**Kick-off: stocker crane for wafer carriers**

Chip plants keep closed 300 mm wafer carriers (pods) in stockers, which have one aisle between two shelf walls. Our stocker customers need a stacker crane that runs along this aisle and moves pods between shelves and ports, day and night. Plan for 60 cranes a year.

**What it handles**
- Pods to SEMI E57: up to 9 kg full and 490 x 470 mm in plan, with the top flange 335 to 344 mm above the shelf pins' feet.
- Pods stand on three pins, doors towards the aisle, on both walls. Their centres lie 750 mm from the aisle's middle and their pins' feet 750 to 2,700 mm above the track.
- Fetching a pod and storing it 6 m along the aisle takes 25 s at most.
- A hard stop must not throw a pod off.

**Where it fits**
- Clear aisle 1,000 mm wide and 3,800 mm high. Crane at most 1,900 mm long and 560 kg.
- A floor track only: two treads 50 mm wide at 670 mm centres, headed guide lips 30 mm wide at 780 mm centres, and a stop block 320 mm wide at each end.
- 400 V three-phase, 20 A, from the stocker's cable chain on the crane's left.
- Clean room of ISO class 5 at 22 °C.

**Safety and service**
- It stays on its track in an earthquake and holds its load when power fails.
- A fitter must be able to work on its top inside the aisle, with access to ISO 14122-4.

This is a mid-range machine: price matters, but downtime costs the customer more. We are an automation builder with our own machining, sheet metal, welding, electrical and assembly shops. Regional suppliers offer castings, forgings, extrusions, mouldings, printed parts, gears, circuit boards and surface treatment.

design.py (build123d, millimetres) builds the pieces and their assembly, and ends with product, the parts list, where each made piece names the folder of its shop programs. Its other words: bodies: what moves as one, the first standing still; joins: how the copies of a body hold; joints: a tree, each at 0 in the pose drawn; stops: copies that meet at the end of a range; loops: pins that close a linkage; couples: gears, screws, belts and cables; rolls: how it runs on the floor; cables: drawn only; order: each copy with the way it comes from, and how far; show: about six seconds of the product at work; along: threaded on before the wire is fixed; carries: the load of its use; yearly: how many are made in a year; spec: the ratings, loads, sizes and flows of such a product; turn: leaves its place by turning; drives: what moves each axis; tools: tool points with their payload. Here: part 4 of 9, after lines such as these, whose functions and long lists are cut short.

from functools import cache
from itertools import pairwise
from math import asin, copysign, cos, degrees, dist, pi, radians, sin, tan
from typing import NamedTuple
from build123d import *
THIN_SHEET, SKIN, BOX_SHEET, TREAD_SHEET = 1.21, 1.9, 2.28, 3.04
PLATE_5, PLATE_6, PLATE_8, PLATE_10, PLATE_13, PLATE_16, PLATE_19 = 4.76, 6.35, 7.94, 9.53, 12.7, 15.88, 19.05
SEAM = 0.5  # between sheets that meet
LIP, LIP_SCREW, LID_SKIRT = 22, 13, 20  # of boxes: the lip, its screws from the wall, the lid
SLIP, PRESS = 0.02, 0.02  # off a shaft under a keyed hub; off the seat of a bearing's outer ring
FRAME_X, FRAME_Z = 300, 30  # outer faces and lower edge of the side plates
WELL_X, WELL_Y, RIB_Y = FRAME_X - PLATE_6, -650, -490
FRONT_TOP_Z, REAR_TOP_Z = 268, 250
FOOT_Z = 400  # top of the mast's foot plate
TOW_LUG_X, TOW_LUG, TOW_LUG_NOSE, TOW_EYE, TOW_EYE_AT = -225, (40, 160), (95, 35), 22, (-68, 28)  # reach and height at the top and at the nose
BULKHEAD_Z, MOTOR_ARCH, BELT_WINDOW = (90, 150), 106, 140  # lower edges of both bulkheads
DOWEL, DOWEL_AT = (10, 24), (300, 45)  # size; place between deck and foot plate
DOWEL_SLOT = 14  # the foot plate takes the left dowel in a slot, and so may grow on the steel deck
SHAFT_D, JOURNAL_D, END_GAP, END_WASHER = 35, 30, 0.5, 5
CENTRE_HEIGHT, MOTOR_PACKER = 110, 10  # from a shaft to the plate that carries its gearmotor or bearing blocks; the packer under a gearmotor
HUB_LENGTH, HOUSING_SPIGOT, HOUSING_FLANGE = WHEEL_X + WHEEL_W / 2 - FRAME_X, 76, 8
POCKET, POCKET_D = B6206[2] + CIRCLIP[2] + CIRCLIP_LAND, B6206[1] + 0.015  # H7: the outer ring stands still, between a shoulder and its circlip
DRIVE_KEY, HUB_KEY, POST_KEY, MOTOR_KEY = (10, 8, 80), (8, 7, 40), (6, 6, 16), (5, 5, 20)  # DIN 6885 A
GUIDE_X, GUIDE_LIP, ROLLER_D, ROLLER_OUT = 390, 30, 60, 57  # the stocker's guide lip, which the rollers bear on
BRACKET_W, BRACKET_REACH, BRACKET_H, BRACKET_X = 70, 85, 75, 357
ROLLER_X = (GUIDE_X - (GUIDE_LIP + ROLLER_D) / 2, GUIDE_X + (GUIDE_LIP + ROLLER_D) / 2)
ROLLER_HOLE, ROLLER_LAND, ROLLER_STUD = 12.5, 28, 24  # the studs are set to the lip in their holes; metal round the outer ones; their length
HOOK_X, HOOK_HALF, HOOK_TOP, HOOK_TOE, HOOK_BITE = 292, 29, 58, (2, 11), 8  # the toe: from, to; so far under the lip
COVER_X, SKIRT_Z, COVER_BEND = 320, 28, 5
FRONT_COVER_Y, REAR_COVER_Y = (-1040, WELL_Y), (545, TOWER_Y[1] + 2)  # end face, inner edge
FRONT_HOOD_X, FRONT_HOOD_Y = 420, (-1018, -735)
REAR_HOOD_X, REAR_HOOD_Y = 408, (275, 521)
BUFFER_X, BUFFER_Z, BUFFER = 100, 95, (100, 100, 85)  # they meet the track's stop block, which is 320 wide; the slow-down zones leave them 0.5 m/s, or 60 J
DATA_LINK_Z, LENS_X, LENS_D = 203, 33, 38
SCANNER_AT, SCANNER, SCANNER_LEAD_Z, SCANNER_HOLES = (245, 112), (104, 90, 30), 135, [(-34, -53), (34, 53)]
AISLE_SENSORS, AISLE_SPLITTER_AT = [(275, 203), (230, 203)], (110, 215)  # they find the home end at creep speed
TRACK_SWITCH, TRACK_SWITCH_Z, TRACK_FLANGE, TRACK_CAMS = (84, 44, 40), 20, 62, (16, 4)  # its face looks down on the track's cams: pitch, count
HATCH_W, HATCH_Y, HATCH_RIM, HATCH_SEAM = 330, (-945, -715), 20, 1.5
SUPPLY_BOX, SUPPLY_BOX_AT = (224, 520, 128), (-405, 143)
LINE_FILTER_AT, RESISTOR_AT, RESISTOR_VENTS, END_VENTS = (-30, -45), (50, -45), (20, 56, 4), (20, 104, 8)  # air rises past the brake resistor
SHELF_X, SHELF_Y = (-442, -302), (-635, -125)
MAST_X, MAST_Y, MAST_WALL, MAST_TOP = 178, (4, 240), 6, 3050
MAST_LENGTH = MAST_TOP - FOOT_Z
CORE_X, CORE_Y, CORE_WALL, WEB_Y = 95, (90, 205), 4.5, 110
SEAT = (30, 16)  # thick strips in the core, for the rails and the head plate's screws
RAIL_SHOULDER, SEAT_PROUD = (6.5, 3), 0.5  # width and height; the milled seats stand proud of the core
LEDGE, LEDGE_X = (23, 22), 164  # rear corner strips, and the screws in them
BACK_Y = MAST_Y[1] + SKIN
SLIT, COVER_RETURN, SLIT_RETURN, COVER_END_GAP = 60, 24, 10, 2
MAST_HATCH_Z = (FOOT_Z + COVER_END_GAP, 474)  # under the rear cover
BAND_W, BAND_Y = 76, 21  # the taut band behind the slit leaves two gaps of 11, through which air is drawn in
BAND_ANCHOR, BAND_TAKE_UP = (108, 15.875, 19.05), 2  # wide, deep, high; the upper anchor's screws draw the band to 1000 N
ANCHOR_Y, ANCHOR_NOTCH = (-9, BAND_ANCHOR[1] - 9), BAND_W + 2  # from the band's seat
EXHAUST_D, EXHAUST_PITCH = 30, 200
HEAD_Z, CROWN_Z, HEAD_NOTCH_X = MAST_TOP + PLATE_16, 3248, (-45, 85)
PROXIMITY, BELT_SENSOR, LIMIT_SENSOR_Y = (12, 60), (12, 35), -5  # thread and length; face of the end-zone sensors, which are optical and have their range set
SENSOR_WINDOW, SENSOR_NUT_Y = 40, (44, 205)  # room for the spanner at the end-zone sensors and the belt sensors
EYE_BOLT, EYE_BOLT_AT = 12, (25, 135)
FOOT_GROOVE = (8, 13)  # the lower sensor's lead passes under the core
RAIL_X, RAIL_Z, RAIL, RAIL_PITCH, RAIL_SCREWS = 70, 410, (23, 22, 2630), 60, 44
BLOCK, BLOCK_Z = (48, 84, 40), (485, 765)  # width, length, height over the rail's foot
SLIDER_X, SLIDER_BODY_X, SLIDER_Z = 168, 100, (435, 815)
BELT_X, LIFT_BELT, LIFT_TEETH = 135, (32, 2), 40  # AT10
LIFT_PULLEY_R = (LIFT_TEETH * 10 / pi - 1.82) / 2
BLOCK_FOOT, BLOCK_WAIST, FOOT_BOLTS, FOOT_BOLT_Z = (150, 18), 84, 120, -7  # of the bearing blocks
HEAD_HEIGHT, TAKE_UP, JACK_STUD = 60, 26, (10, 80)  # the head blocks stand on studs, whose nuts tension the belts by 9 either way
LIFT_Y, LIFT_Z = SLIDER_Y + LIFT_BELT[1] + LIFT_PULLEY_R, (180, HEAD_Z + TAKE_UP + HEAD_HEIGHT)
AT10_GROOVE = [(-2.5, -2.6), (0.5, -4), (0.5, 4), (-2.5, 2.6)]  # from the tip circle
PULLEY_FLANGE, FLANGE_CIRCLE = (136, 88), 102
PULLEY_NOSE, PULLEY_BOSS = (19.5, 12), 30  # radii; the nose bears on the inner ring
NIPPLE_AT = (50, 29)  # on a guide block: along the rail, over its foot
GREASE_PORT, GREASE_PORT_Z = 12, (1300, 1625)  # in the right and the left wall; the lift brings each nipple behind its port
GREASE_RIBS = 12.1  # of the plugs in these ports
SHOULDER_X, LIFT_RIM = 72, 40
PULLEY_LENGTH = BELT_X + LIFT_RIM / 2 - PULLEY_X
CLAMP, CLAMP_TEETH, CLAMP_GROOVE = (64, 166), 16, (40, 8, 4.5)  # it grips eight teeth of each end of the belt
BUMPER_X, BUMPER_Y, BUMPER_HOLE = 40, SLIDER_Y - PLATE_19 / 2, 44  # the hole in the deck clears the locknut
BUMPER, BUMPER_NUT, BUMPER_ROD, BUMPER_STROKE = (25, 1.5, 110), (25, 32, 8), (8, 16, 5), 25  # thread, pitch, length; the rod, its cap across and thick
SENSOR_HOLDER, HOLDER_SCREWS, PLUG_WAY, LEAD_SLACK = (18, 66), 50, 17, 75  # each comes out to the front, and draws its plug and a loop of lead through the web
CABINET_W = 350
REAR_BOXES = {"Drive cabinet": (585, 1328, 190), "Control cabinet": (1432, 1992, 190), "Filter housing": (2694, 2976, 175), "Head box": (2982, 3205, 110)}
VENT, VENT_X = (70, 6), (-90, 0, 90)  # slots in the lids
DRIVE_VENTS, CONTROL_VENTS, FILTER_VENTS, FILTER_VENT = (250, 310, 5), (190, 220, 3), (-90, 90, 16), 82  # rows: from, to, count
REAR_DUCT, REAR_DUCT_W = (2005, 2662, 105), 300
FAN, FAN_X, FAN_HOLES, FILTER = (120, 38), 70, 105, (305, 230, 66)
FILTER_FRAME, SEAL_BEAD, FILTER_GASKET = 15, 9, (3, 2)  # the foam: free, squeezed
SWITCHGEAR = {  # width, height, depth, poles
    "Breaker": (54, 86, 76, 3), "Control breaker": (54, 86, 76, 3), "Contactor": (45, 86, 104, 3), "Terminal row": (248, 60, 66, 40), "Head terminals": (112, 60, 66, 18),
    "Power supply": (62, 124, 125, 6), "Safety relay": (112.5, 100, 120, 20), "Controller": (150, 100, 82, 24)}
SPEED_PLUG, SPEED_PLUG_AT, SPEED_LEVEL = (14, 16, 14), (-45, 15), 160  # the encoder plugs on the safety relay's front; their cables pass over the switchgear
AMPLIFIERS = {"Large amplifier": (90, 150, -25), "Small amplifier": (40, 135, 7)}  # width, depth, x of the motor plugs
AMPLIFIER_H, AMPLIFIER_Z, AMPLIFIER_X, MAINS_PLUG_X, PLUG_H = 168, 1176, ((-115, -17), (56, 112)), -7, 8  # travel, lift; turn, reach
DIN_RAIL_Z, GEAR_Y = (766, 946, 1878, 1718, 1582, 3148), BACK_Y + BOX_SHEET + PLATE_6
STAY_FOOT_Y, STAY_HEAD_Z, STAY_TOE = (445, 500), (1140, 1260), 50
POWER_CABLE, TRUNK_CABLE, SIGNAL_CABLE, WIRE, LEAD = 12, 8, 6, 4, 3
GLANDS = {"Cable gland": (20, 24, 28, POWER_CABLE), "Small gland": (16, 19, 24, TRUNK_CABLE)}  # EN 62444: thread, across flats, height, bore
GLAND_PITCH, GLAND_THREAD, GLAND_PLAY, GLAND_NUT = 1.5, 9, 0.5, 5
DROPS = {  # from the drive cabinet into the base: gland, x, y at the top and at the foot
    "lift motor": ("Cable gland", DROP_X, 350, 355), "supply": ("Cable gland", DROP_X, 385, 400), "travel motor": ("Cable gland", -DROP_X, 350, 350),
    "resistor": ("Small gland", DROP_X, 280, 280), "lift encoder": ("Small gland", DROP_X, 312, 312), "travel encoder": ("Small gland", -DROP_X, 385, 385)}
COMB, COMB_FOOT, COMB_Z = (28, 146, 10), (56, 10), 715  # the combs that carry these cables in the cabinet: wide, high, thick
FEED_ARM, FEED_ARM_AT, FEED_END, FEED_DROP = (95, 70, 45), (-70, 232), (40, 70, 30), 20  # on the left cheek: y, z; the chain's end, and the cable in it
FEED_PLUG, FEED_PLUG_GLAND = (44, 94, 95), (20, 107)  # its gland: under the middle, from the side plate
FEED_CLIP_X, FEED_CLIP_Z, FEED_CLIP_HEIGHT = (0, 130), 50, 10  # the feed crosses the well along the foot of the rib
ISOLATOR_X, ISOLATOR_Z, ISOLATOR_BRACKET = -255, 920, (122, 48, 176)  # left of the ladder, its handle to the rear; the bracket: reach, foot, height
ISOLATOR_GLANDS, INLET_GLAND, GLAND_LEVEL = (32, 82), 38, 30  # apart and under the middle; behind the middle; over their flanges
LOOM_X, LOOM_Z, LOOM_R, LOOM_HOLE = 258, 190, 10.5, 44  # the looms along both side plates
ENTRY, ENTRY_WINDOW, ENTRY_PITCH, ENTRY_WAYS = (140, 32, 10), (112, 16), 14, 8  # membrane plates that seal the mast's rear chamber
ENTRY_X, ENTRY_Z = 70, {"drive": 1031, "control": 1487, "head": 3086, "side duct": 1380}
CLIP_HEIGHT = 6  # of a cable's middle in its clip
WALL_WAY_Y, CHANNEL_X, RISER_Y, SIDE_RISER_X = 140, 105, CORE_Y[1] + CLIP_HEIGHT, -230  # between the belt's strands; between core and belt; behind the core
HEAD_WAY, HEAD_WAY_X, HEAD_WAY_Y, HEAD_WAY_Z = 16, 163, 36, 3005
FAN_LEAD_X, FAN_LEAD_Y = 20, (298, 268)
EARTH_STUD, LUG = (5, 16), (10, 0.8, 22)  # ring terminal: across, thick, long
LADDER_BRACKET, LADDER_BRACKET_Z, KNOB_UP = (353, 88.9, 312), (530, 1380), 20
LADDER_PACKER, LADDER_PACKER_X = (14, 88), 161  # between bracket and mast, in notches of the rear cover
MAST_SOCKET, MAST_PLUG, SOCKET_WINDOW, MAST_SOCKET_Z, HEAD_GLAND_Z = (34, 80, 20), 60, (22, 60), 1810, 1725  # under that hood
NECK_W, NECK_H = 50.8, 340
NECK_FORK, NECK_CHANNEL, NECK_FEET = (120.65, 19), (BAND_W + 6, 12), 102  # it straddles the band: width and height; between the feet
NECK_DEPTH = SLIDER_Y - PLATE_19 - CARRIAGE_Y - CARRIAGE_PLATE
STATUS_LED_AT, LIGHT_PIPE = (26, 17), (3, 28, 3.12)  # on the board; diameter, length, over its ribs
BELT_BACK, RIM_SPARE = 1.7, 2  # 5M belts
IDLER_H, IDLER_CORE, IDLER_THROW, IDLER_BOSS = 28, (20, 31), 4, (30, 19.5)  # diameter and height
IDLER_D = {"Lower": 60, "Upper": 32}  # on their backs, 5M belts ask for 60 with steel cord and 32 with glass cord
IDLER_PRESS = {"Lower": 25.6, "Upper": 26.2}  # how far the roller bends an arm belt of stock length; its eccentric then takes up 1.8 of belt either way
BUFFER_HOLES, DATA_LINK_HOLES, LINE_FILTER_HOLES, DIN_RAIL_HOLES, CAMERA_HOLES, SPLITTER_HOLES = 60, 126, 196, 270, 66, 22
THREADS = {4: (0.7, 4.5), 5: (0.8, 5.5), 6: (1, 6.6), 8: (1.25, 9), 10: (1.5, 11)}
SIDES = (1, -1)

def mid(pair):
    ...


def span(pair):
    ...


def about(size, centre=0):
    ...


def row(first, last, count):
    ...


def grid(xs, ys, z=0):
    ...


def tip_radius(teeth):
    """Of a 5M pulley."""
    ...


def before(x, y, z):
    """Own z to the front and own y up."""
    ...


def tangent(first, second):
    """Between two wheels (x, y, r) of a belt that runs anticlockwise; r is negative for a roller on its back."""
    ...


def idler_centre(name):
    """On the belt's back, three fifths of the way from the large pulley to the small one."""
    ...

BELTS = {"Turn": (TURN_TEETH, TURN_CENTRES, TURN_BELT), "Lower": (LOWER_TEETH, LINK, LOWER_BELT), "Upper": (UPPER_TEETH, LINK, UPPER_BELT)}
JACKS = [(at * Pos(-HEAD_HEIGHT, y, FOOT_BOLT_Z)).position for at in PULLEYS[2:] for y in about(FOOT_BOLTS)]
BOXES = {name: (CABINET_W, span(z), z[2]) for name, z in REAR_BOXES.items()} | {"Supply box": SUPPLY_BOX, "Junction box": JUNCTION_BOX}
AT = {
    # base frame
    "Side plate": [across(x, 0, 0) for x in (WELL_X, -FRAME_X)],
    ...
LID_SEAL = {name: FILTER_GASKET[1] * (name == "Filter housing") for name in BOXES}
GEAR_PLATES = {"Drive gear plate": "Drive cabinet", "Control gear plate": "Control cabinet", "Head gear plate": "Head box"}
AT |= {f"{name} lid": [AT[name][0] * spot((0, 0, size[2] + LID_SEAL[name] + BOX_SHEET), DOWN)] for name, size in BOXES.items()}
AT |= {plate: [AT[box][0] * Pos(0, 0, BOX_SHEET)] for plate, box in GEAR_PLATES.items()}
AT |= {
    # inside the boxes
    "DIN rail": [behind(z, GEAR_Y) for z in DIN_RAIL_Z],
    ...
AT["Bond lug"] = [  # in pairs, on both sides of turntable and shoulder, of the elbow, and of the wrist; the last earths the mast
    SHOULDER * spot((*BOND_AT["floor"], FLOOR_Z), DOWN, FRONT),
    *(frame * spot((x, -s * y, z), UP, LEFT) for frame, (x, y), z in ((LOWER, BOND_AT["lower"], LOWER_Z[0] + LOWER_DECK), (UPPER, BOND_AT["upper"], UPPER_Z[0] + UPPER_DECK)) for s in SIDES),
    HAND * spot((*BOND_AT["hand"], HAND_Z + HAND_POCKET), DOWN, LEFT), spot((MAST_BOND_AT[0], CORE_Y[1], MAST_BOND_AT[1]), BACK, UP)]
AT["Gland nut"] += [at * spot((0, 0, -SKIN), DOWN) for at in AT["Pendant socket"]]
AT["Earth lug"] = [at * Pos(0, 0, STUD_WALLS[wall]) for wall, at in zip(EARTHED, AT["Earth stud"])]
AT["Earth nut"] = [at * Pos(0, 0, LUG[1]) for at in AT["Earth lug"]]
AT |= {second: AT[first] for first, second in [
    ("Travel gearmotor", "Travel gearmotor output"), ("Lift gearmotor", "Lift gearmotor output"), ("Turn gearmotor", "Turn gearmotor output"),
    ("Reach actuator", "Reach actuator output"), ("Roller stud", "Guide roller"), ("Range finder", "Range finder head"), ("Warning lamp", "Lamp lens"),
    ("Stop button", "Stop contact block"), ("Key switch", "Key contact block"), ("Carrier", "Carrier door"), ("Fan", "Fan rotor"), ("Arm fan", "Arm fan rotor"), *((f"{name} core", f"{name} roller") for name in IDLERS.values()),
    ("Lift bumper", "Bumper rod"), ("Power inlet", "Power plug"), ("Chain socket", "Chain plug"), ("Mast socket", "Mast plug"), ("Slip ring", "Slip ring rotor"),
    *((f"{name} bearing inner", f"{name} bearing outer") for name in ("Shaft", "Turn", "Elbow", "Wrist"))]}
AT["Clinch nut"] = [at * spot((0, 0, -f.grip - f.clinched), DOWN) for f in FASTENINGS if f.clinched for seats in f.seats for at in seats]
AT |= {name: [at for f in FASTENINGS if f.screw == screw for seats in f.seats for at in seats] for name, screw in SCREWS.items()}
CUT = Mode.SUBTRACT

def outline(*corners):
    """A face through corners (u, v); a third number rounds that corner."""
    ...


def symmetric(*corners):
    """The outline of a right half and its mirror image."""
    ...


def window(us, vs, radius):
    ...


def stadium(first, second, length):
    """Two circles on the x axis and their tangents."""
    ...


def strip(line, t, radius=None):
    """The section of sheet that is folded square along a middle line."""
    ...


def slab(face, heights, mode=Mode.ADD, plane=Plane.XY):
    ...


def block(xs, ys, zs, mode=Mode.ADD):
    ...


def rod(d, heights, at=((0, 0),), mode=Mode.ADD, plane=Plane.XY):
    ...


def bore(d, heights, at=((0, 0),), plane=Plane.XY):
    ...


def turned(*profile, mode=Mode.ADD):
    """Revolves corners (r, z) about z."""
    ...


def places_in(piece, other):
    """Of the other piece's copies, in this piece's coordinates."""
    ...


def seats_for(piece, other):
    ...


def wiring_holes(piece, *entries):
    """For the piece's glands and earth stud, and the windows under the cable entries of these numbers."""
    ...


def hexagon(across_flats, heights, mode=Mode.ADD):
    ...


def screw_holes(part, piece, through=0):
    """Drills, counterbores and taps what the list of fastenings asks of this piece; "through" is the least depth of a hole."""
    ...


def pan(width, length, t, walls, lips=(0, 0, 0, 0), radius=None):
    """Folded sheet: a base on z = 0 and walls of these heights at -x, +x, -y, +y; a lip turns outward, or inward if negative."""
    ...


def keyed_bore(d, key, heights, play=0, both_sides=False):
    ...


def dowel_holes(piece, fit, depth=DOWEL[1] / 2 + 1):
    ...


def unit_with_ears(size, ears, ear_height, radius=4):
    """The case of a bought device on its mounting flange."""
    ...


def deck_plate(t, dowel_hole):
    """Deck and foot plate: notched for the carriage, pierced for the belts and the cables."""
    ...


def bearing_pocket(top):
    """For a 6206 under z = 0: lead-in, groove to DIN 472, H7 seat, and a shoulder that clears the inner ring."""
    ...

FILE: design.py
def pedestal(height):
    toe, waist = BLOCK_FOOT[0] / 2, BLOCK_WAIST / 2
    half = [(-height, toe), (BLOCK_FOOT[1] - height, toe, 3), (BLOCK_FOOT[1] - height, waist, 10), (waist, waist, 30)]
    slab(outline(*half, *((c[0], -c[1], *c[2:]) for c in reversed(half))), (-POCKET, HOUSING_FLANGE))
    bearing_pocket(HOUSING_FLANGE)


def make_bearing_block():
    with BuildPart() as part:
        pedestal(CENTRE_HEIGHT)
        screw_holes(part, "Bearing block")
    return part.part


def make_head_block():
    with BuildPart() as part:
        pedestal(HEAD_HEIGHT)
        bore(THREADS[JACK_STUD[0]][1], (-HEAD_HEIGHT, BLOCK_FOOT[1] - HEAD_HEIGHT), grid(about(FOOT_BOLTS), [FOOT_BOLT_Z]), Plane.YZ)
    return part.part


def make_jack_stud():
    with BuildPart() as part:
        rod(JACK_STUD[0], (-JACK_STUD[1], 0))
    return part.part


def make_lift_pulley():
    rim, tip, seat = PULLEY_LENGTH - LIFT_RIM, LIFT_PULLEY_R, JOURNAL_D / 2
    with BuildPart() as part:
        turned((seat, 0.5), (seat + 0.5, 0), (PULLEY_NOSE[0], 0), PULLEY_NOSE, (PULLEY_BOSS, PULLEY_NOSE[1]), (PULLEY_BOSS, rim), (tip, rim),
               (tip, PULLEY_LENGTH), (seat + 0.5, PULLEY_LENGTH), (seat, PULLEY_LENGTH - 0.5))
        with BuildSketch(Plane.XY.offset(rim)):
            with PolarLocations(tip, LIFT_TEETH):
                Polygon(*AT10_GROOVE, align=None)
        extrude(amount=LIFT_RIM, mode=CUT)
        keyed_bore(JOURNAL_D, HUB_KEY, (0, PULLEY_LENGTH))
        screw_holes(part, "Lift pulley")
    return part.part


def make_pulley_flange():
    with BuildPart() as part:
        rod(PULLEY_FLANGE[0], (0, SKIN))
        bore(PULLEY_FLANGE[1], (0, SKIN))
        screw_holes(part, "Pulley flange")
    return part.part


def belt_outline(*wheels):
    strands = [tangent(a, b) for a, b in pairwise([*wheels, wheels[0]])]
    with BuildSketch() as sketch:
        with BuildLine():
            for (start, end), (onward, _) in pairwise([*strands, strands[0]]):
                Line(start, end)
                TangentArc(end, onward, tangent=end - start)
        make_face()
    return sketch.sketch


def make_lift_belt():
    with BuildPart() as part:
        for r, mode in ((LIFT_PULLEY_R + LIFT_BELT[1], Mode.ADD), (LIFT_PULLEY_R, CUT)):
            slab(stadium(r, r, span(LIFT_Z)), (0, LIFT_BELT[0]), mode)
    return part.part


def make_belt(name):
    (first, second), centres, width = BELTS[name]
    rollers = [idler_centre(name)] if name in IDLER_PRESS else []
    with BuildPart() as part:
        for back, mode in ((BELT_BACK, Mode.ADD), (0, CUT)):
            slab(belt_outline((0, 0, tip_radius(first) + back), *((x, y, back - BELT_BACK - IDLER_D[name] / 2) for x, y, _ in rollers), (centres, 0, tip_radius(second) + back)), (0, width), mode)
    return part.part


def make_idler_core():
    """Turned about its screw, it tensions the belt; the screw then clamps it."""
    with BuildPart() as part:
        rod(IDLER_CORE[0], (0, IDLER_CORE[1]))
        for heights in ((0, 1.9), (IDLER_CORE[1] - 0.9, IDLER_CORE[1])):
            rod(IDLER_CORE[0] + 4, heights)
        bore(4, (IDLER_CORE[1] - 6, IDLER_CORE[1]), [(-6, 0)])  # for the pin spanner
        screw_holes(part, "Idler core")
    return part.part


def make_idler_roller(link):
    with BuildPart() as part:
        rod(IDLER_D[link], (2, 2 + IDLER_H))
        bore(IDLER_CORE[0] + 0.1, (2, 2 + IDLER_H))
    return part.part


def roller_angle():
    """Own x points away from the end plate."""
    slab(strip([(PLATE_6 / 2, BRACKET_H), (PLATE_6 / 2, PLATE_6 / 2), (BRACKET_REACH, PLATE_6 / 2)], PLATE_6, 8), about(BRACKET_W), plane=Plane.XZ)


def make_roller_bracket():
    with BuildPart() as part:
        roller_angle()
        bore(ROLLER_HOLE, (0, PLATE_6), grid([ROLLER_OUT], about(2 * (BRACKET_X - ROLLER_X[0]))))  # one hole for each end of the crane
        screw_holes(part, "Roller bracket")
    return part.part


def make_front_guide_bracket():
    holes = [BRACKET_X - x for x in ROLLER_X]
    root, tip = ROLLER_OUT - ROLLER_LAND, holes[1] - ROLLER_LAND
    with BuildPart() as part:
        roller_angle()
        slab(outline((root, 0), (root, tip, 15), (BRACKET_REACH, tip, 15), (BRACKET_REACH, 0)), (0, PLATE_6))
        bore(ROLLER_HOLE, (0, PLATE_6), grid([ROLLER_OUT], holes))
        screw_holes(part, "Front guide bracket")
    return part.part


def make_rear_guide_bracket():
    front = make_front_guide_bracket()
    with BuildPart() as part:
        add(front)
        mirror(about=Plane.XZ, mode=Mode.REPLACE)
    return part.part


def make_roller_stud():
    with BuildPart() as part:
        turned((0, -26), (14, -26), (14, -24), (10, -24), (10, -4), (14, -4), (14, 0), (6, 0), (6, ROLLER_STUD), (0, ROLLER_STUD))
    return part.part


def make_guide_roller():
    with BuildPart() as part:
        turned((10.05, -23.9), (ROLLER_D / 2, -23.9, 2), (ROLLER_D / 2, -4.1, 2), (10.05, -4.1))
    return part.part


def make_anti_tip_hook():
    """Screwed to the end plate from the aisle, under the end cover. Its arm passes under the roller bracket, and its toe under the head of the guide lip.
    It holds 5 kN; 1 g sideways asks 1.7. Unscrewed and pushed inward, it frees the crane to be lifted"""
    lip, (sole, instep), arm = GUIDE_X - GUIDE_LIP / 2 - HOOK_X, HOOK_TOE, FRAME_Z - 1
    with BuildPart() as part:
        slab(outline((-HOOK_HALF, HOOK_TOP, 3), (-HOOK_HALF, FRAME_Z), (0, sole), (lip + HOOK_BITE, sole), (lip + HOOK_BITE, instep), (lip - 3, instep, 2), (lip - 3, arm, 3),
                     (HOOK_HALF, arm, 2), (HOOK_HALF, HOOK_TOP, 3)), (0, PLATE_10))
        screw_holes(part, "Anti-tip hook")
    return part.part


# ======================================================================== base covers and fittings


def end_cover(top, ys, hood_y):
    """The end face with the top and two short returns folded from it."""
    returns = abs(ys[0] - hood_y)
    pan(2 * COVER_X, top + SKIN - SKIRT_Z, SKIN, (returns, returns, 0, span(ys)), radius=COVER_BEND)


def make_front_cover():
    own = AT["Front cover"][0].inverse()
    face, top = Plane(own * before(0, FRONT_COVER_Y[0] + SKIN, 0)), Plane(own * AT["Front hatch"][0])
    with BuildPart() as part:
        end_cover(FRONT_TOP_Z, FRONT_COVER_Y, FRONT_HOOD_Y[0])
        for s in SIDES:
            slab(window(about(BUFFER[0] + 12, s * BUFFER_X), about(BUFFER[1] + 12, BUFFER_Z), 12), (0, SKIN), CUT, face)
        slab(window(about(SCANNER[0] + 6, SCANNER_AT[0]), about(SCANNER[1] + 6, SCANNER_AT[1]), 6), (0, SKIN), CUT, face)
        slab(window(about(20, TOW_LUG_X + PLATE_10 / 2), (0, FRAME_Z + TOW_LUG[1] + 8), 5), (0, SKIN), CUT, face)
        bore(LENS_D + 4, (0, SKIN), grid(about(2 * LENS_X), [DATA_LINK_Z]), face)
        bore(PROXIMITY[0] + 10, (0, SKIN), AISLE_SENSORS, face)
        slab(hatch_outline(HATCH_SEAM), (0, SKIN), CUT, top)
        screw_holes(part, "Front cover")
    return part.part


def hatch_outline(seam=0):
    return window(about(HATCH_W + 2 * seam), about(span(HATCH_Y) + 2 * seam), 10 + seam)


def make_front_hatch():
    """Lies flush in the front cover, over the drive axle and the sensors' leads. The travel servo comes off its gearbox into the well."""
    with BuildPart() as part:
        slab(hatch_outline(), (0, SKIN))
        screw_holes(part, "Front hatch")
    return part.part


def make_rear_cover():
    own = AT["Rear cover"][0].inverse()
    face, top = Plane(own * before(0, REAR_COVER_Y[0], 0)), Plane(own * Pos(0, 0, REAR_TOP_Z))
    with BuildPart() as part:
        end_cover(REAR_TOP_Z, REAR_COVER_Y, REAR_HOOD_Y[1])
        for s in SIDES:
            slab(window(about(BUFFER[0] + 12, s * BUFFER_X), about(BUFFER[1] + 12, BUFFER_Z), 12), (0, SKIN), CUT, face)
            slab(window((s * (min(s * x for _, x, *_ in DROPS.values() if s * x > 0) - 17), s * (MAST_X + STAY_TOE + 3)), (0, STAY_FOOT_Y[1] + 4), 4), (0, SKIN), CUT, top)  # it slides past stays and glands
        screw_holes(part, "Rear cover")
    return part.part


def wheel_housing(x, ys, top):
    """Folded from its outer face; the end walls stop short of the roller brackets."""
    height, depth = top + SKIN - SKIRT_Z, x - COVER_X - SEAM
    pan(height, span(ys), SKIN, (0, depth, depth, depth), radius=COVER_BEND)
    block(about(24, -height / 2), about(span(ys)), (COVER_BEND + SKIN + 1, depth), CUT)


def make_front_wheel_housing():
    with BuildPart() as part:
        wheel_housing(FRONT_HOOD_X, FRONT_HOOD_Y, FRONT_TOP_Z)
        screw_holes(part, "Front wheel housing")
    return part.part


def make_rear_wheel_housing():
    with BuildPart() as part:
        wheel_housing(REAR_HOOD_X, REAR_HOOD_Y, REAR_TOP_Z)
        screw_holes(part, "Rear wheel housing")
    return part.part


def make_feed_shelf():
    with BuildPart() as part:
        pan(span(SHELF_X), span(SHELF_Y), TREAD_SHEET, (0, 20, 0, 0))
        screw_holes(part, "Feed shelf")
    return part.part


def make_buffer():
    with BuildPart() as part:
        slab(window(about(BUFFER[0]), about(BUFFER[1]), 12), (0, BUFFER[2]))
        fillet(part.edges().group_by(Axis.Z)[-1], 6)
        bore(16, (8, BUFFER[2]), grid(about(BUFFER_HOLES), [0]))
        screw_holes(part, "Buffer")
    return part.part


def make_data_link():
    with BuildPart() as part:
        unit_with_ears((112, 56, 36), (140, 24), 4)
        rod(LENS_D, (36, 48), grid(about(2 * LENS_X), [0]))
        bore(LENS_D - 8, (45, 48), grid(about(2 * LENS_X), [0]))
        screw_holes(part, "Data link")
    return part.part


def make_range_finder():
    with BuildPart() as part:
        slab(window(*map(about, SCANNER[:2]), 4), (0, SCANNER[2]))
        for x, y in SCANNER_HOLES:
            slab(window(about(24, x), about(26, y - copysign(6, y)), 3), (0, 4))
        screw_holes(part, "Range finder")
    return part.part


def make_range_finder_head():
    with BuildPart() as part:
        slab(window((-18, 42), (-34, 8), 10), (SCANNER[2], SCANNER[2] + 16))
    return part.part


def make_track_switch():
    """For each direction it reads a slow-down cam along the last 3 m, and a final limit; from 2 m/s the crane stops in 2.5 m"""
    (width, height, depth), (pitch, count) = TRACK_SWITCH, TRACK_CAMS
    with BuildPart() as part:
        slab(window(about(width), (0, height), 3), (0, depth))
        slab(window(about(width), (0, TRACK_FLANGE), 3), (0, 4))
        bore(pitch - 3, (-0.5, 0), grid(row(*about(pitch * (count - 1)), count), [depth / 2]), Plane.XZ)
        screw_holes(part, "Track switch")
    return part.part


def make_feed_arm():
    """Tows the stocker's cable chain, whose upper run passes outside the wheel housings. Own x points away from the cheek"""
    reach, width, height = FEED_ARM
    with BuildPart() as part:
        slab(strip([(PLATE_5 / 2, height), (PLATE_5 / 2, PLATE_5 / 2), (reach, PLATE_5 / 2)], PLATE_5, 6), about(width), plane=Plane.XZ)
        screw_holes(part, "Feed arm")
    return part.part


def make_feed_chain_end():
    """The moving end of that chain: it grips the cable, so that no pull reaches the plug"""
    width, length, height = FEED_END
    with BuildPart() as part:
        slab(window((-length / 2 - height, length / 2), (-height, 0), 4), about(width), plane=Plane.YZ)
        block(about(width - 8), (-length / 2 - height, -length / 2), (-height, 0), CUT)
        bore(10, about(width), [(-(length + height) / 2, -height / 2)], Plane.YZ)
        bore(POWER_CABLE, about(length), [(0, -FEED_DROP)], Plane.XZ)
        screw_holes(part, "Feed chain end")
    return part.part


def make_power_plug():
    """Latched in the inlet"""
    with BuildPart() as part:
        slab(window(about(33.8), about(79.8), 3), (45, 60))
        slab(window(*map(about, FEED_PLUG[:2]), 4), (60, FEED_PLUG[2]))
        rod(24, (FEED_PLUG[2], FEED_PLUG_GLAND[1]), [(0, FEED_PLUG_GLAND[0])])
    return part.part


def make_power_inlet():
    """A heavy rectangular connector"""
    with BuildPart() as part:
        unit_with_ears((44, 94, 60), (46, 124), 5)
        slab(window(about(34), about(80), 3), (45, 60), CUT)
        rod(24, (0, INLET_GLAND), [(0, GLAND_LEVEL)], plane=Plane.YZ)
        screw_holes(part, "Power inlet")
    return part.part


def make_isolator_bracket():
    """From the mast's rear left corner; own x points away from the wall"""
    reach, foot, height = ISOLATOR_BRACKET
    with BuildPart() as part:
        slab(strip([(PLATE_6 / 2, 0), (PLATE_6 / 2, foot - PLATE_6 / 2), (reach, foot - PLATE_6 / 2)], PLATE_6, 10), about(height))
        screw_holes(part, "Isolator bracket")
    return part.part


def make_isolator():
    """In its own case"""
    with BuildPart() as part:
        unit_with_ears((86, 124, 80), (84, 154), 5, 8)
        rod(56, (80, 86))
        rod(24, (0, ISOLATOR_GLANDS[1]), grid(about(ISOLATOR_GLANDS[0]), [GLAND_LEVEL]), plane=Plane.XZ)
        slab(window(about(14), about(54), 5), (86, 108))
        screw_holes(part, "Isolator")
    return part.part


# ======================================================================== boxes and what they hold


def box_case(name, *entries):
    """Where a gasket seals the lid, the side walls rise to meet it."""
    width, length, depth = BOXES[name]
    side = depth if LID_SEAL[name] else depth - 3
    pan(width, length, BOX_SHEET, (side, side, depth, depth), (0, 0, -LIP, -LIP))
    wiring_holes(name, *entries)


def box_lid(name):
    width, length, _ = BOXES[name]
    pan(width + 2 * (BOX_SHEET + SEAM), length, BOX_SHEET, (LID_SKIRT, LID_SKIRT, 0, 0))
    wiring_holes(f"{name} lid")


def vent_slots(xs, ys, length=VENT[0], heights=(0, BOX_SHEET), plane=Plane.XY):
    with BuildSketch() as slots:
        with Locations(*grid(xs, ys)):
            SlotOverall(length, VENT[1])
    slab(slots.sketch, heights, CUT, plane)


def make_supply_box():
    """Its roof is closed: air enters through the floor and leaves high in the rear wall."""
    floor, end = -SUPPLY_BOX[0] / 2, SUPPLY_BOX[1] / 2
    with BuildPart() as part:
        box_case("Supply box")
        vent_slots([RESISTOR_AT[1] + x for x in VENT_X], row(*RESISTOR_VENTS), heights=(floor, floor + BOX_SHEET), plane=Plane.YZ)
        vent_slots([RESISTOR_AT[0]], row(*END_VENTS), heights=(end - BOX_SHEET, end), plane=Plane.XZ)
        screw_holes(part, "Supply box")
    return part.part


def make_supply_box_lid():
    with BuildPart() as part:
        box_lid("Supply box")
        screw_holes(part, "Supply box lid")
    return part.part


def make_drive_cabinet():
    with BuildPart() as part:
        box_case("Drive cabinet", 1)
        screw_holes(part, "Drive cabinet")
    return part.part


def make_drive_cabinet_lid():
    with BuildPart() as part:
        box_lid("Drive cabinet")
        vent_slots(VENT_X, [s * y for s in SIDES for y in row(*DRIVE_VENTS)])
        screw_holes(part, "Drive cabinet lid")
    return part.part


def make_control_cabinet():
    with BuildPart() as part:
        box_case("Control cabinet", 2, 3)
        screw_holes(part, "Control cabinet")
    return part.part


def make_control_cabinet_lid():
    with BuildPart() as part:
        box_lid("Control cabinet")
        vent_slots(VENT_X, [s * y for s in SIDES for y in row(*CONTROL_VENTS)])
        screw_holes(part, "Control cabinet lid")
    return part.part


def make_filter_housing():
    with BuildPart() as part:
        box_case("Filter housing")
        bore(FAN[0] - 6, (0, BOX_SHEET), grid(about(2 * FAN_X), [0]))
        screw_holes(part, "Filter housing")
    return part.part


def make_corner_seal():
    """Closes a seam and the bend reliefs of the filter housing, whose air is under pressure and not yet filtered"""
    t, depth = BOX_SHEET, BOXES["Filter housing"][2]
    with BuildPart() as part:
        slab(outline((0, 0), (SEAL_BEAD, 0), (0, SEAL_BEAD)), (t, depth - t))
        fillet(part.edges().filter_by(Axis.X) + part.edges().filter_by(Axis.Y), t)
        block((0, t), (0, t), (t, depth))
    return part.part


def make_filter_housing_lid():
    with BuildPart() as part:
        box_lid("Filter housing")
        vent_slots(VENT_X, row(*FILTER_VENTS), FILTER_VENT)
        screw_holes(part, "Filter housing lid")
    return part.part


def make_head_box():
    with BuildPart() as part:
        box_case("Head box", 4)
        screw_holes(part, "Head box")
    return part.part


def make_head_box_lid():
    with BuildPart() as part:
        box_lid("Head box")
        screw_holes(part, "Head box lid")
    return part.part


def make_junction_box():
    with BuildPart() as part:
        box_case("Junction box")
        slab(window(*map(about, ENTRY_WINDOW), 6), (-BOX_SHEET, 0), CUT, Plane(places_in("Junction box", "Box entry")[0]))
        with seats_for("Junction box", "Board spacer"):
            bore(THREADS[4][1], (-BOX_SHEET, 0))
        screw_holes(part, "Junction box")
    return part.part

def make_junction_box_lid():
    with BuildPart() as part:
        box_lid("Junction box")
        with seats_for("Junction box lid", "Light pipe"):
            bore(LIGHT_PIPE[0], (-BOX_SHEET, 0))
        screw_holes(part, "Junction box lid")
    return part.part


def gear_plate(name, *entries):
    slab(window(about(CABINET_W - 10), about(BOXES[GEAR_PLATES[name]][1] - 2 * LIP - 6), 4), (0, PLATE_6))
    wiring_holes(name, *entries)


def make_drive_gear_plate():
    with BuildPart() as part:
        gear_plate("Drive gear plate", 1)
        screw_holes(part, "Drive gear plate")
    return part.part


def make_control_gear_plate():
    with BuildPart() as part:
        gear_plate("Control gear plate", 2, 3)
        screw_holes(part, "Control gear plate")
    return part.part


def make_head_gear_plate():
    with BuildPart() as part:
        gear_plate("Head gear plate", 4)
        screw_holes(part, "Head gear plate")
    return part.part


def make_din_rail():
    """Top-hat rail 35 x 7.5, IEC 60715."""
    with BuildPart() as part:
        slab(symmetric((13.5, 0), (13.5, 6.5), (17.5, 6.5), (17.5, 7.5), (12.5, 7.5), (12.5, 1)), about(296), plane=Plane.YZ)
        screw_holes(part, "DIN rail")
    return part.part


def comb_outline():
    (width, height, _), (foot, ear) = COMB, COMB_FOOT
    return symmetric((foot / 2, 0), (foot / 2, ear, 1), (width / 2, ear, 3), (width / 2, height, 5))


def comb_ways():
    """Diameter and place of each cable."""
    return [(GLANDS[gland][3], y - GEAR_Y) for gland, _, y, _ in map(DROPS.get, ("resistor", "lift encoder", "lift motor", "travel encoder"))]


def make_cable_comb():
    """The motor, encoder and resistor cables snap into it from the cabinet's middle"""
    width, _, t = COMB
    with BuildPart() as part:
        slab(comb_outline(), about(t))
        for d, y in comb_ways():
            bore(d, about(t), [(0, y)])
            block((-width, 0), about(d - 1, y), about(t), CUT)
        screw_holes(part, "Cable comb")
    return part.part


def make_rail_device(width, height, depth, poles):
    """Switchgear that clips on the top-hat rail, with a row of terminals on each shoulder."""
    shoulder = 0.7 * depth
    with BuildPart() as part:
        slab(symmetric((17.5, 7.5), (17.5, 6.5), (16, 6.5), (16, 4), (height / 2, 4), (height / 2, shoulder), (height / 2 - 16, shoulder), (height / 2 - 16, depth)), about(width), plane=Plane.YZ)
        bore(5, (shoulder - 4, shoulder), grid(row(*about(width - width / poles), poles), about(height - 16)))
    return part.part


def make_safety_relay():
    """A base unit, two input modules, and a speed monitor with an encoder plug each for travel and lift."""
    case, (width, height, proud), (x, y), depth = make_rail_device(*SWITCHGEAR["Safety relay"]), SPEED_PLUG, SPEED_PLUG_AT, SWITCHGEAR["Safety relay"][2]
    with BuildPart() as part:
        add(case)
        for s in SIDES:
            block(about(width, x), about(height, s * y), (depth, depth + proud))
    return part.part


def amplifier(name):
    """Mains and motor plugs below, bus and link sockets above, a display in front."""
    width, depth, motor_plug = AMPLIFIERS[name]
    unit_with_ears((width, AMPLIFIER_H, depth), (width, AMPLIFIER_H + 42), 4, 2)
    for x in (MAINS_PLUG_X, motor_plug):
        block(about(13, -x), (-AMPLIFIER_H / 2 - PLUG_H, 0), (24, depth - 5))
    block(about(32), (0, AMPLIFIER_H / 2 + PLUG_H), (40, 115))
    block(about(26), about(40, 45), (depth - 1, depth), CUT)


def make_large_amplifier():
    with BuildPart() as part:
        amplifier("Large amplifier")
        screw_holes(part, "Large amplifier")
    return part.part


def make_small_amplifier():
    with BuildPart() as part:
        amplifier("Small amplifier")
        screw_holes(part, "Small amplifier")
    return part.part


def make_gland(d, across_flats, height, way):
    with BuildPart() as part:
        hexagon(across_flats, (0, GLAND_NUT))
        turned((0, -GLAND_THREAD), (d / 2, -GLAND_THREAD), (d / 2, 10), (d / 2 + 1.5, 10), (d / 2 + 1.5, height, 4), (0, height))
        bore(way, (-GLAND_THREAD, height))
    return part.part


def make_cable_entry():
    with BuildPart() as part:
        slab(window(about(ENTRY[0] - 1), about(ENTRY[1]), 5), (0, ENTRY[2]))
        bore(TRUNK_CABLE, (0, ENTRY[2]), grid(row(*about(ENTRY_PITCH * (ENTRY_WAYS - 1)), ENTRY_WAYS), [0]))
        screw_holes(part, "Cable entry")
    return part.part


def make_grommet(hole, t):
    r, lip = hole / 2, 1.5
    with BuildPart() as part:
        turned((r - 3, -2), (r + lip, -2, 1), (r + lip, 0), (r, 0), (r, t), (r + lip, t), (r + lip, t + 2, 1), (r - 3, t + 2))
    return part.part


def make_mast_grommet():
    r = HEAD_WAY / 2
    with BuildPart() as part:
        turned((r - 2, 0), (r - 0.5, 0), (r, 1), (r, MAST_WALL), (r + 2, MAST_WALL), (r + 2, MAST_WALL + 2, 1), (r - 2, MAST_WALL + 2, 1))
    return part.part


def clip_shape(way, stand_off, foot, t):
    """A loop round the cables, on a foot that runs along x."""
    block((-t, foot), about(12), (0, t))
    block(about(2 * t), about(12), (0, stand_off))
    rod(way + 3, about(12), [(0, stand_off)], plane=Plane.XZ)
    bore(way, about(12), [(0, stand_off)], Plane.XZ)


def make_loom_clip():
    with BuildPart() as part:
        clip_shape(2 * LOOM_R + TRUNK_CABLE, WELL_X - LOOM_X, 33, 4)
        screw_holes(part, "Loom clip")
    return part.part


def make_cable_clip():
    with BuildPart() as part:
        clip_shape(SIGNAL_CABLE, CLIP_HEIGHT, 16, 2)
        screw_holes(part, "Cable clip")
    return part.part


def make_feed_clip():
    with BuildPart() as part:
        clip_shape(POWER_CABLE, FEED_CLIP_HEIGHT, 20, 2)
        screw_holes(part, "Feed clip")
    return part.part


def make_earth_stud():
    with BuildPart() as part:
        rod(EARTH_STUD[0], (0, EARTH_STUD[1]))
        chamfer(part.edges().sort_by(Axis.Z)[-1], 0.6)
    return part.part


def make_ring_terminal(size, wire, stud):
    ring, t, length = size
    with BuildPart() as part:
        rod(ring, (0, t))
        block((0, length), about(wire + 1), (0, t))
        rod(wire + 1.2, (length - ring, length), [(0, wire - t)], plane=Plane.YZ)
        bore(stud + 0.3, (0, t))
    return part.part


def make_pendant_socket():
    """With the bridging plug that closes the stop circuit when no pendant is on."""
    d, across_flats, *_ = GLANDS["Cable gland"]
    with BuildPart() as part:
        hexagon(across_flats, (0, GLAND_NUT))
        turned((0, -GLAND_THREAD), (d / 2, -GLAND_THREAD), (d / 2, 9), (13, 9), (13, 24), (10, 24), (10, 42, 3), (0, 42))
    return part.part


def make_line_filter():
    with BuildPart() as part:
        unit_with_ears((55, 180, 85), (45, 210), 2)
        screw_holes(part, "Line filter")
    return part.part


def make_brake_resistor():
    with BuildPart() as part:
        unit_with_ears((60, 180, 45), (40, 210), 2, 2)
        screw_holes(part, "Brake resistor")
    return part.part


def make_fan(name, size, depth):
    """Frame, struts and the motor's stator."""
    with BuildPart() as part:
        slab(window(about(size), about(size), size / 20), (0, depth))
        bore(size - 6, (0, depth))
        for xs, ys in ((about(size - 2), about(size / 20)), (about(size / 20), about(size - 2))):
            block(xs, ys, (depth - 4, depth))
        rod(0.4 * size, (depth - 6, depth))
        turned((0, 4), (6, 4), (6, 6), (4, 6), (4, depth - 6), (0, depth - 6))
        screw_holes(part, name)
    return part.part


def make_fan_rotor(size, depth):
    with BuildPart() as part:
        rod(0.4 * size, (6.1, depth - 6.1))
        with Locations((0, 0, depth / 2)), PolarLocations(0.3 * size, 7):
            Box(0.27 * size, 0.2 * size, 1.5, rotation=(45, 0, 0))
        bore(8.1, (0, depth))
    return part.part


def make_filter():
    with BuildPart() as part:
        block(about(FILTER[0]), about(FILTER[1]), (0, FILTER[2]))
        for zs in ((0, 6), (FILTER[2] - 6, FILTER[2])):
            block(about(FILTER[0] - 2 * FILTER_FRAME), about(FILTER[1] - 2 * FILTER_FRAME), zs, CUT)
        screw_holes(part, "Filter")
    return part.part


def make_filter_gasket():
    """Seals the lid to the housing's rim and to the filter's frame"""
    width, length, _ = BOXES["Filter housing"]
    with BuildPart() as part:
        slab(window(about(width - 1), about(length), 3), (0, FILTER_GASKET[0]))
        slab(window(about(FILTER[0] - 2 * FILTER_FRAME), about(FILTER[1] - 2 * FILTER_FRAME), 3), (0, FILTER_GASKET[0]), CUT)
        screw_holes(part, "Filter gasket", through=BOX_SHEET + FILTER_GASKET[0])
    return part.part


# ======================================================================== mast


def mast_section(stock=0):
    """Corners of the right half: its outside, and the hollow of its core. The stock is milled off the rail's seat and shoulder."""
    wall, core, (front, rear), seat = MAST_X - MAST_WALL, CORE_X - CORE_WALL, CORE_Y, about(SEAT[0], RAIL_X)[0]
    (inner, outer), face, crest = about(RAIL[0], RAIL_X), front + SEAT_PROUD, front - RAIL_SHOULDER[1]
    outside = [(inner - RAIL_SHOULDER[0], face), (inner - RAIL_SHOULDER[0], crest), (inner + stock, crest), (inner + stock, front - stock), (outer + 2, front - stock), (outer + 2, face),
               (CORE_X, face, 2), (CORE_X, WEB_Y, 3), (wall, WEB_Y, 3), (wall, MAST_Y[0], 1), (MAST_X, MAST_Y[0], 1), (MAST_X, MAST_Y[1], 1),
               (MAST_X - LEDGE[0], MAST_Y[1], 1), (MAST_X - LEDGE[0], MAST_Y[1] - LEDGE[1], 2), (wall, MAST_Y[1] - LEDGE[1], 3),
               (wall, WEB_Y + CORE_WALL, 3), (CORE_X, WEB_Y + CORE_WALL, 3), (CORE_X, rear, 2)]
    hollow = [(seat - 6, face + CORE_WALL, 3), (seat, front + SEAT[1], 3), (core, front + SEAT[1], 3), (core, rear - SEAT[1], 3), (seat + 6, rear - SEAT[1], 3), (seat, rear - CORE_WALL, 3)]
    return outside, hollow


def make_mast():
    """One extruded section: two side walls, a hollow core with the rail seats, and the webs between front and rear chamber."""
    outside, hollow = mast_section()
    with BuildPart() as part:
        slab(symmetric(*outside), (0, MAST_LENGTH))
        slab(symmetric(*hollow), (0, MAST_LENGTH), CUT)
        bore(EXHAUST_D, (-WEB_Y - CORE_WALL, -WEB_Y), grid(about(2 * BELT_X), range(EXHAUST_PITCH // 2, MAST_LENGTH, EXHAUST_PITCH)), Plane.XZ)
        with seats_for("Mast", "Mast grommet"):
            bore(HEAD_WAY, (0, MAST_WALL))
        with seats_for("Mast", "Grease plug"):
            bore(GREASE_PORT, (-MAST_WALL, 0))
        with seats_for("Mast", "Sensor holder"):
            bore(PLUG_WAY, (-CORE_WALL, 0))
        slab(window(*map(about, SOCKET_WINDOW), 6), (-MAST_WALL, 0), CUT, Plane(places_in("Mast", "Mast socket")[0]))
        wiring_holes("Mast", 5)
        screw_holes(part, "Mast")
    return part.part


def stop_and_sensor_holes(piece, t):
    bore(BUMPER[0], (0, t), grid(about(2 * BUMPER_X), [BUMPER_Y]))
    with seats_for(piece, "Proximity sensor"):
        bore(PROXIMITY[0], (-PROXIMITY[1], 0))
    slab(window(about(SENSOR_WINDOW), (SENSOR_NUT_Y[0], CORE_Y[0] - 8), 7), (0, t), CUT)


def dowel_slot():
    with BuildSketch() as slot:
        with Locations((-DOWEL_AT[0], DOWEL_AT[1])):
            SlotOverall(DOWEL_SLOT, DOWEL[0] + SLIP)
    return slot.sketch


def make_foot_plate():
    with BuildPart() as part:
        deck_plate(PLATE_19, DOWEL[0] + SLIP)
        slab(dowel_slot(), (0, PLATE_19), CUT)
        stop_and_sensor_holes("Foot plate", PLATE_19)
        block(about(FOOT_GROOVE[0]), (CORE_Y[0] - 20, RISER_Y), (0, FOOT_GROOVE[1]), CUT)
        slab(window(about(16), (RISER_Y - 20, RISER_Y + 8), 7), (0, PLATE_19), CUT)
        screw_holes(part, "Foot plate")
    return part.part


def make_head_plate():
    with BuildPart() as part:
        slab(window(about(2 * MAST_X), (SKIN + 1, MAST_Y[1] - 1), 3), (0, PLATE_16))
        for s in SIDES:
            slab(window(about(LIFT_RIM + 4, s * BELT_X), about(BELT_WINDOW, LIFT_Y), 10), (0, PLATE_16), CUT)
            slab(window(about(SENSOR_WINDOW, s * BELT_X), (SENSOR_NUT_Y[1], BACK_Y + 10), 7), (0, PLATE_16), CUT)
        with seats_for("Head plate", "Belt sensor"):
            bore(BELT_SENSOR[0], (-BELT_SENSOR[1], 0))
        bore(JACK_STUD[0], (0, PLATE_16), map(tuple, JACKS))
        bore(EYE_BOLT, (0, PLATE_16), grid(about(2 * EYE_BOLT_AT[0]), [EYE_BOLT_AT[1]]))
        bore(11, (0, PLATE_16), [(HEAD_WAY_X, HEAD_WAY_Y)])
        stop_and_sensor_holes("Head plate", PLATE_16)
        screw_holes(part, "Head plate", through=PLATE_16)
    return part.part


def rail_section(play=0):
    half, top = RAIL[0] / 2 + play, RAIL[1] + play
    return symmetric((half, 0), (half, 7), (half - 3.5, 10), (half - 3.5, 13), (half, 16), (half, top - 2), (half - 2, top))


def make_lift_rail():
    with BuildPart() as part:
        slab(rail_section(), about(RAIL[2]), plane=Plane.XZ)
        screw_holes(part, "Lift rail")
    return part.part


def make_guide_block():
    with BuildPart() as part:
        block(about(BLOCK[0]), about(58), (5.5, BLOCK[2]))
        block(about(BLOCK[0] - 2), about(BLOCK[1]), (6, BLOCK[2] - 4))  # end caps and wipers
        block(about(8), (0, NIPPLE_AT[0] + 4), about(8, NIPPLE_AT[1]))  # angled grease nipple, which points to the mast's wall
        rod(6, (4, 12), [NIPPLE_AT], plane=Plane.YZ)
        slab(rail_section(0.03), about(BLOCK[1]), CUT, Plane.XZ)
        screw_holes(part, "Guide block")
    return part.part


def make_grease_plug():
    r = GREASE_RIBS / 2
    with BuildPart() as part:
        turned((0, 0), (r - 1.5, 0), (r - 1.5, -MAST_WALL), (r - 0.5, -MAST_WALL), (r, 1 - MAST_WALL), (r, 0), (r + 1.5, 0), (r + 1.5, 1.5, 1), (0, 1.5))
    return part.part


def make_slider():
    body, height, wing = SLIDER_BODY_X, span(SLIDER_Z) / 2, CLAMP[1] / 2
    with BuildPart() as part:
        slab(symmetric((body, -height, 6), (body, -wing - 30, 12), (SLIDER_X, -wing, 6), (SLIDER_X, wing, 6), (body, wing + 30, 12), (body, height, 6)), (0, PLATE_19))
        dowel_holes("Slider", SLIP, PLATE_19)
        screw_holes(part, "Slider", through=PLATE_19)
    return part.part


def make_belt_clamp():
    with BuildPart() as part:
        block(about(CLAMP[0]), about(CLAMP[1]), (0, PLATE_13))
        block(about(LIFT_BELT[0] + 1), about(CLAMP[1]), (0, LIFT_BELT[1]), CUT)
        with BuildSketch():
            with GridLocations(0, 10, 1, CLAMP_TEETH):
                SlotOverall(*CLAMP_GROOVE[:2])
        extrude(amount=CLAMP_GROOVE[2], mode=CUT)
        screw_holes(part, "Belt clamp", through=PLATE_13)
    return part.part


def make_neck():
    """Its stem passes the slit, and its two feet reach round the seal band to the slider."""
    with BuildPart() as part:
        block(about(NECK_W), about(NECK_H), (0, NECK_DEPTH))
        block(about(NECK_FORK[0]), about(NECK_H), (0, NECK_FORK[1]))
        block(about(NECK_CHANNEL[0]), about(NECK_H), (0, NECK_CHANNEL[1]), CUT)
        dowel_holes("Neck", -PRESS, NECK_DEPTH)
        screw_holes(part, "Neck", through=NECK_DEPTH - NECK_CHANNEL[1])
    return part.part


def make_seal_band():
    with BuildPart() as part:
        slab(window(about(BAND_W), about(MAST_LENGTH - BAND_TAKE_UP - 2 * SEAM), 5), (0, THIN_SHEET))
        screw_holes(part, "Seal band")
    return part.part


def make_band_anchor():
    """Notched, so that its screws pull in the band's plane."""
    with BuildPart() as part:
        block(about(BAND_ANCHOR[0]), ANCHOR_Y, (0, BAND_ANCHOR[2]))
        block(about(ANCHOR_NOTCH), (0, ANCHOR_Y[1]), (0, BAND_ANCHOR[2]), CUT)
        screw_holes(part, "Band anchor", through=BAND_ANCHOR[1])
    return part.part


def make_lift_bumper():
    """A hydraulic shock absorber. At 1 m/s the carriage, the rotor, the weight and the drive's peak bring 195 J to a pair that takes 270."""
    with BuildPart() as part:
        rod(BUMPER[0], (-BUMPER[2], 0))
        chamfer(part.edges().filter_by(GeomType.CIRCLE), 0.5)
        bore(BUMPER_ROD[0] + 0.1, (-2 * BUMPER_STROKE, 0))
    return part.part


def make_bumper_rod():
    d, cap_d, cap_h = BUMPER_ROD
    with BuildPart() as part:
        rod(d, about(2 * BUMPER_STROKE))
        rod(cap_d, (BUMPER_STROKE, BUMPER_STROKE + cap_h))
    return part.part


def make_barrel_sensor(size):
    """Threaded all along; its face is at z = 0."""
    with BuildPart() as part:
        rod(size[0], (-size[1], 0))
        chamfer(part.edges().filter_by(GeomType.CIRCLE), 0.5)
    return part.part


def make_sensor_holder():
    """A limit sensor is set to its gap and locked in it on the bench"""
    with BuildPart() as part:
        slab(window(*map(about, SENSOR_HOLDER), 3), (0, PLATE_5))
        bore(PROXIMITY[0], (0, PLATE_5))
        screw_holes(part, "Sensor holder")
    return part.part


def make_mast_front_cover():
    inner, outer = (SLIT + SKIN) / 2, MAST_X + SKIN / 2
    with BuildPart() as part:
        slab(strip([(inner, SLIT_RETURN), (inner, SKIN / 2), (outer, SKIN / 2), (outer, COVER_RETURN)], SKIN), about(MAST_LENGTH - 2 * COVER_END_GAP))
        screw_holes(part, "Mast front cover")
    return part.part


def make_mast_rear_cover():
    """Narrower than the mast and notched, so that neither the stays nor the ladder bear on it."""
    with BuildPart() as part:
        slab(window(about(2 * (MAST_X - COVER_END_GAP)), (MAST_HATCH_Z[1] + SEAM - FOOT_Z, MAST_LENGTH - COVER_END_GAP), 2), (0, SKIN))
        slab(window(about(2 * FAN_X + FAN[0] + 10), about(FAN[0] + 10, mid(REAR_BOXES["Filter housing"]) - FOOT_Z), 6), (0, SKIN), CUT)  # intake of the fans
        for s, z, _ in grid(SIDES, LADDER_BRACKET_Z):
            slab(window((s * (LADDER_PACKER_X - LADDER_PACKER[0] / 2 - 1.5), s * (MAST_X + 10)), about(LADDER_PACKER[1] + 3, z - FOOT_Z), 4), (0, SKIN), CUT)
        wiring_holes("Mast rear cover", 1, 2, 3)
        screw_holes(part, "Mast rear cover")
    return part.part


def make_mast_hatch():
    """Opens the rear chamber's foot, where the lower sensors plug into their splitter and the belts' dust settles"""
    with BuildPart() as part:
        slab(window(about(2 * (MAST_X - COVER_END_GAP)), about(span(MAST_HATCH_Z)), 2), (0, SKIN))
        screw_holes(part, "Mast hatch")
    return part.part


def make_head_cover():
    depth, length = CROWN_Z - MAST_TOP, BACK_Y - SEAM
    with BuildPart() as part:
        pan(2 * (MAST_X + SKIN), length, SKIN, (depth, depth, CROWN_Z - HEAD_Z, depth), radius=COVER_BEND)
        slab(window(about(ENTRY[0]), (CROWN_Z - ENTRY_Z["head"] - 12, depth), 8), (length / 2 - SKIN, length / 2), CUT, Plane.XZ)  # leads to the head box
        slab(window(HEAD_NOTCH_X, (depth - 18, depth + 18), 8), (-length / 2, SKIN - length / 2), CUT, Plane.XZ)  # for the end-zone sensor
        screw_holes(part, "Head cover")
    return part.part


def make_rear_duct():
    lip = MAST_X - REAR_DUCT_W / 2 - 1
    with BuildPart() as part:
        pan(REAR_DUCT_W, span(REAR_DUCT), SKIN, (REAR_DUCT[2],) * 4, (lip, lip, 0, 0))
        slab(window(about(2 * FAN_LEAD_X + 32), (32, REAR_DUCT[2] + 10), 8), about(span(REAR_DUCT)), CUT, Plane.XZ)  # for the fans' leads
        screw_holes(part, "Rear duct")
    return part.part


def stop_holes(piece):
    for unit in ("Stop button", "Key switch"):
        with seats_for(piece, unit):
            bore(22.3, (-SKIN, 0))  # IEC 60947-5-1 panel hole
    with seats_for(piece, "Pendant socket"):
        bore(GLANDS["Cable gland"][0] + GLAND_PLAY, (-SKIN, 0))
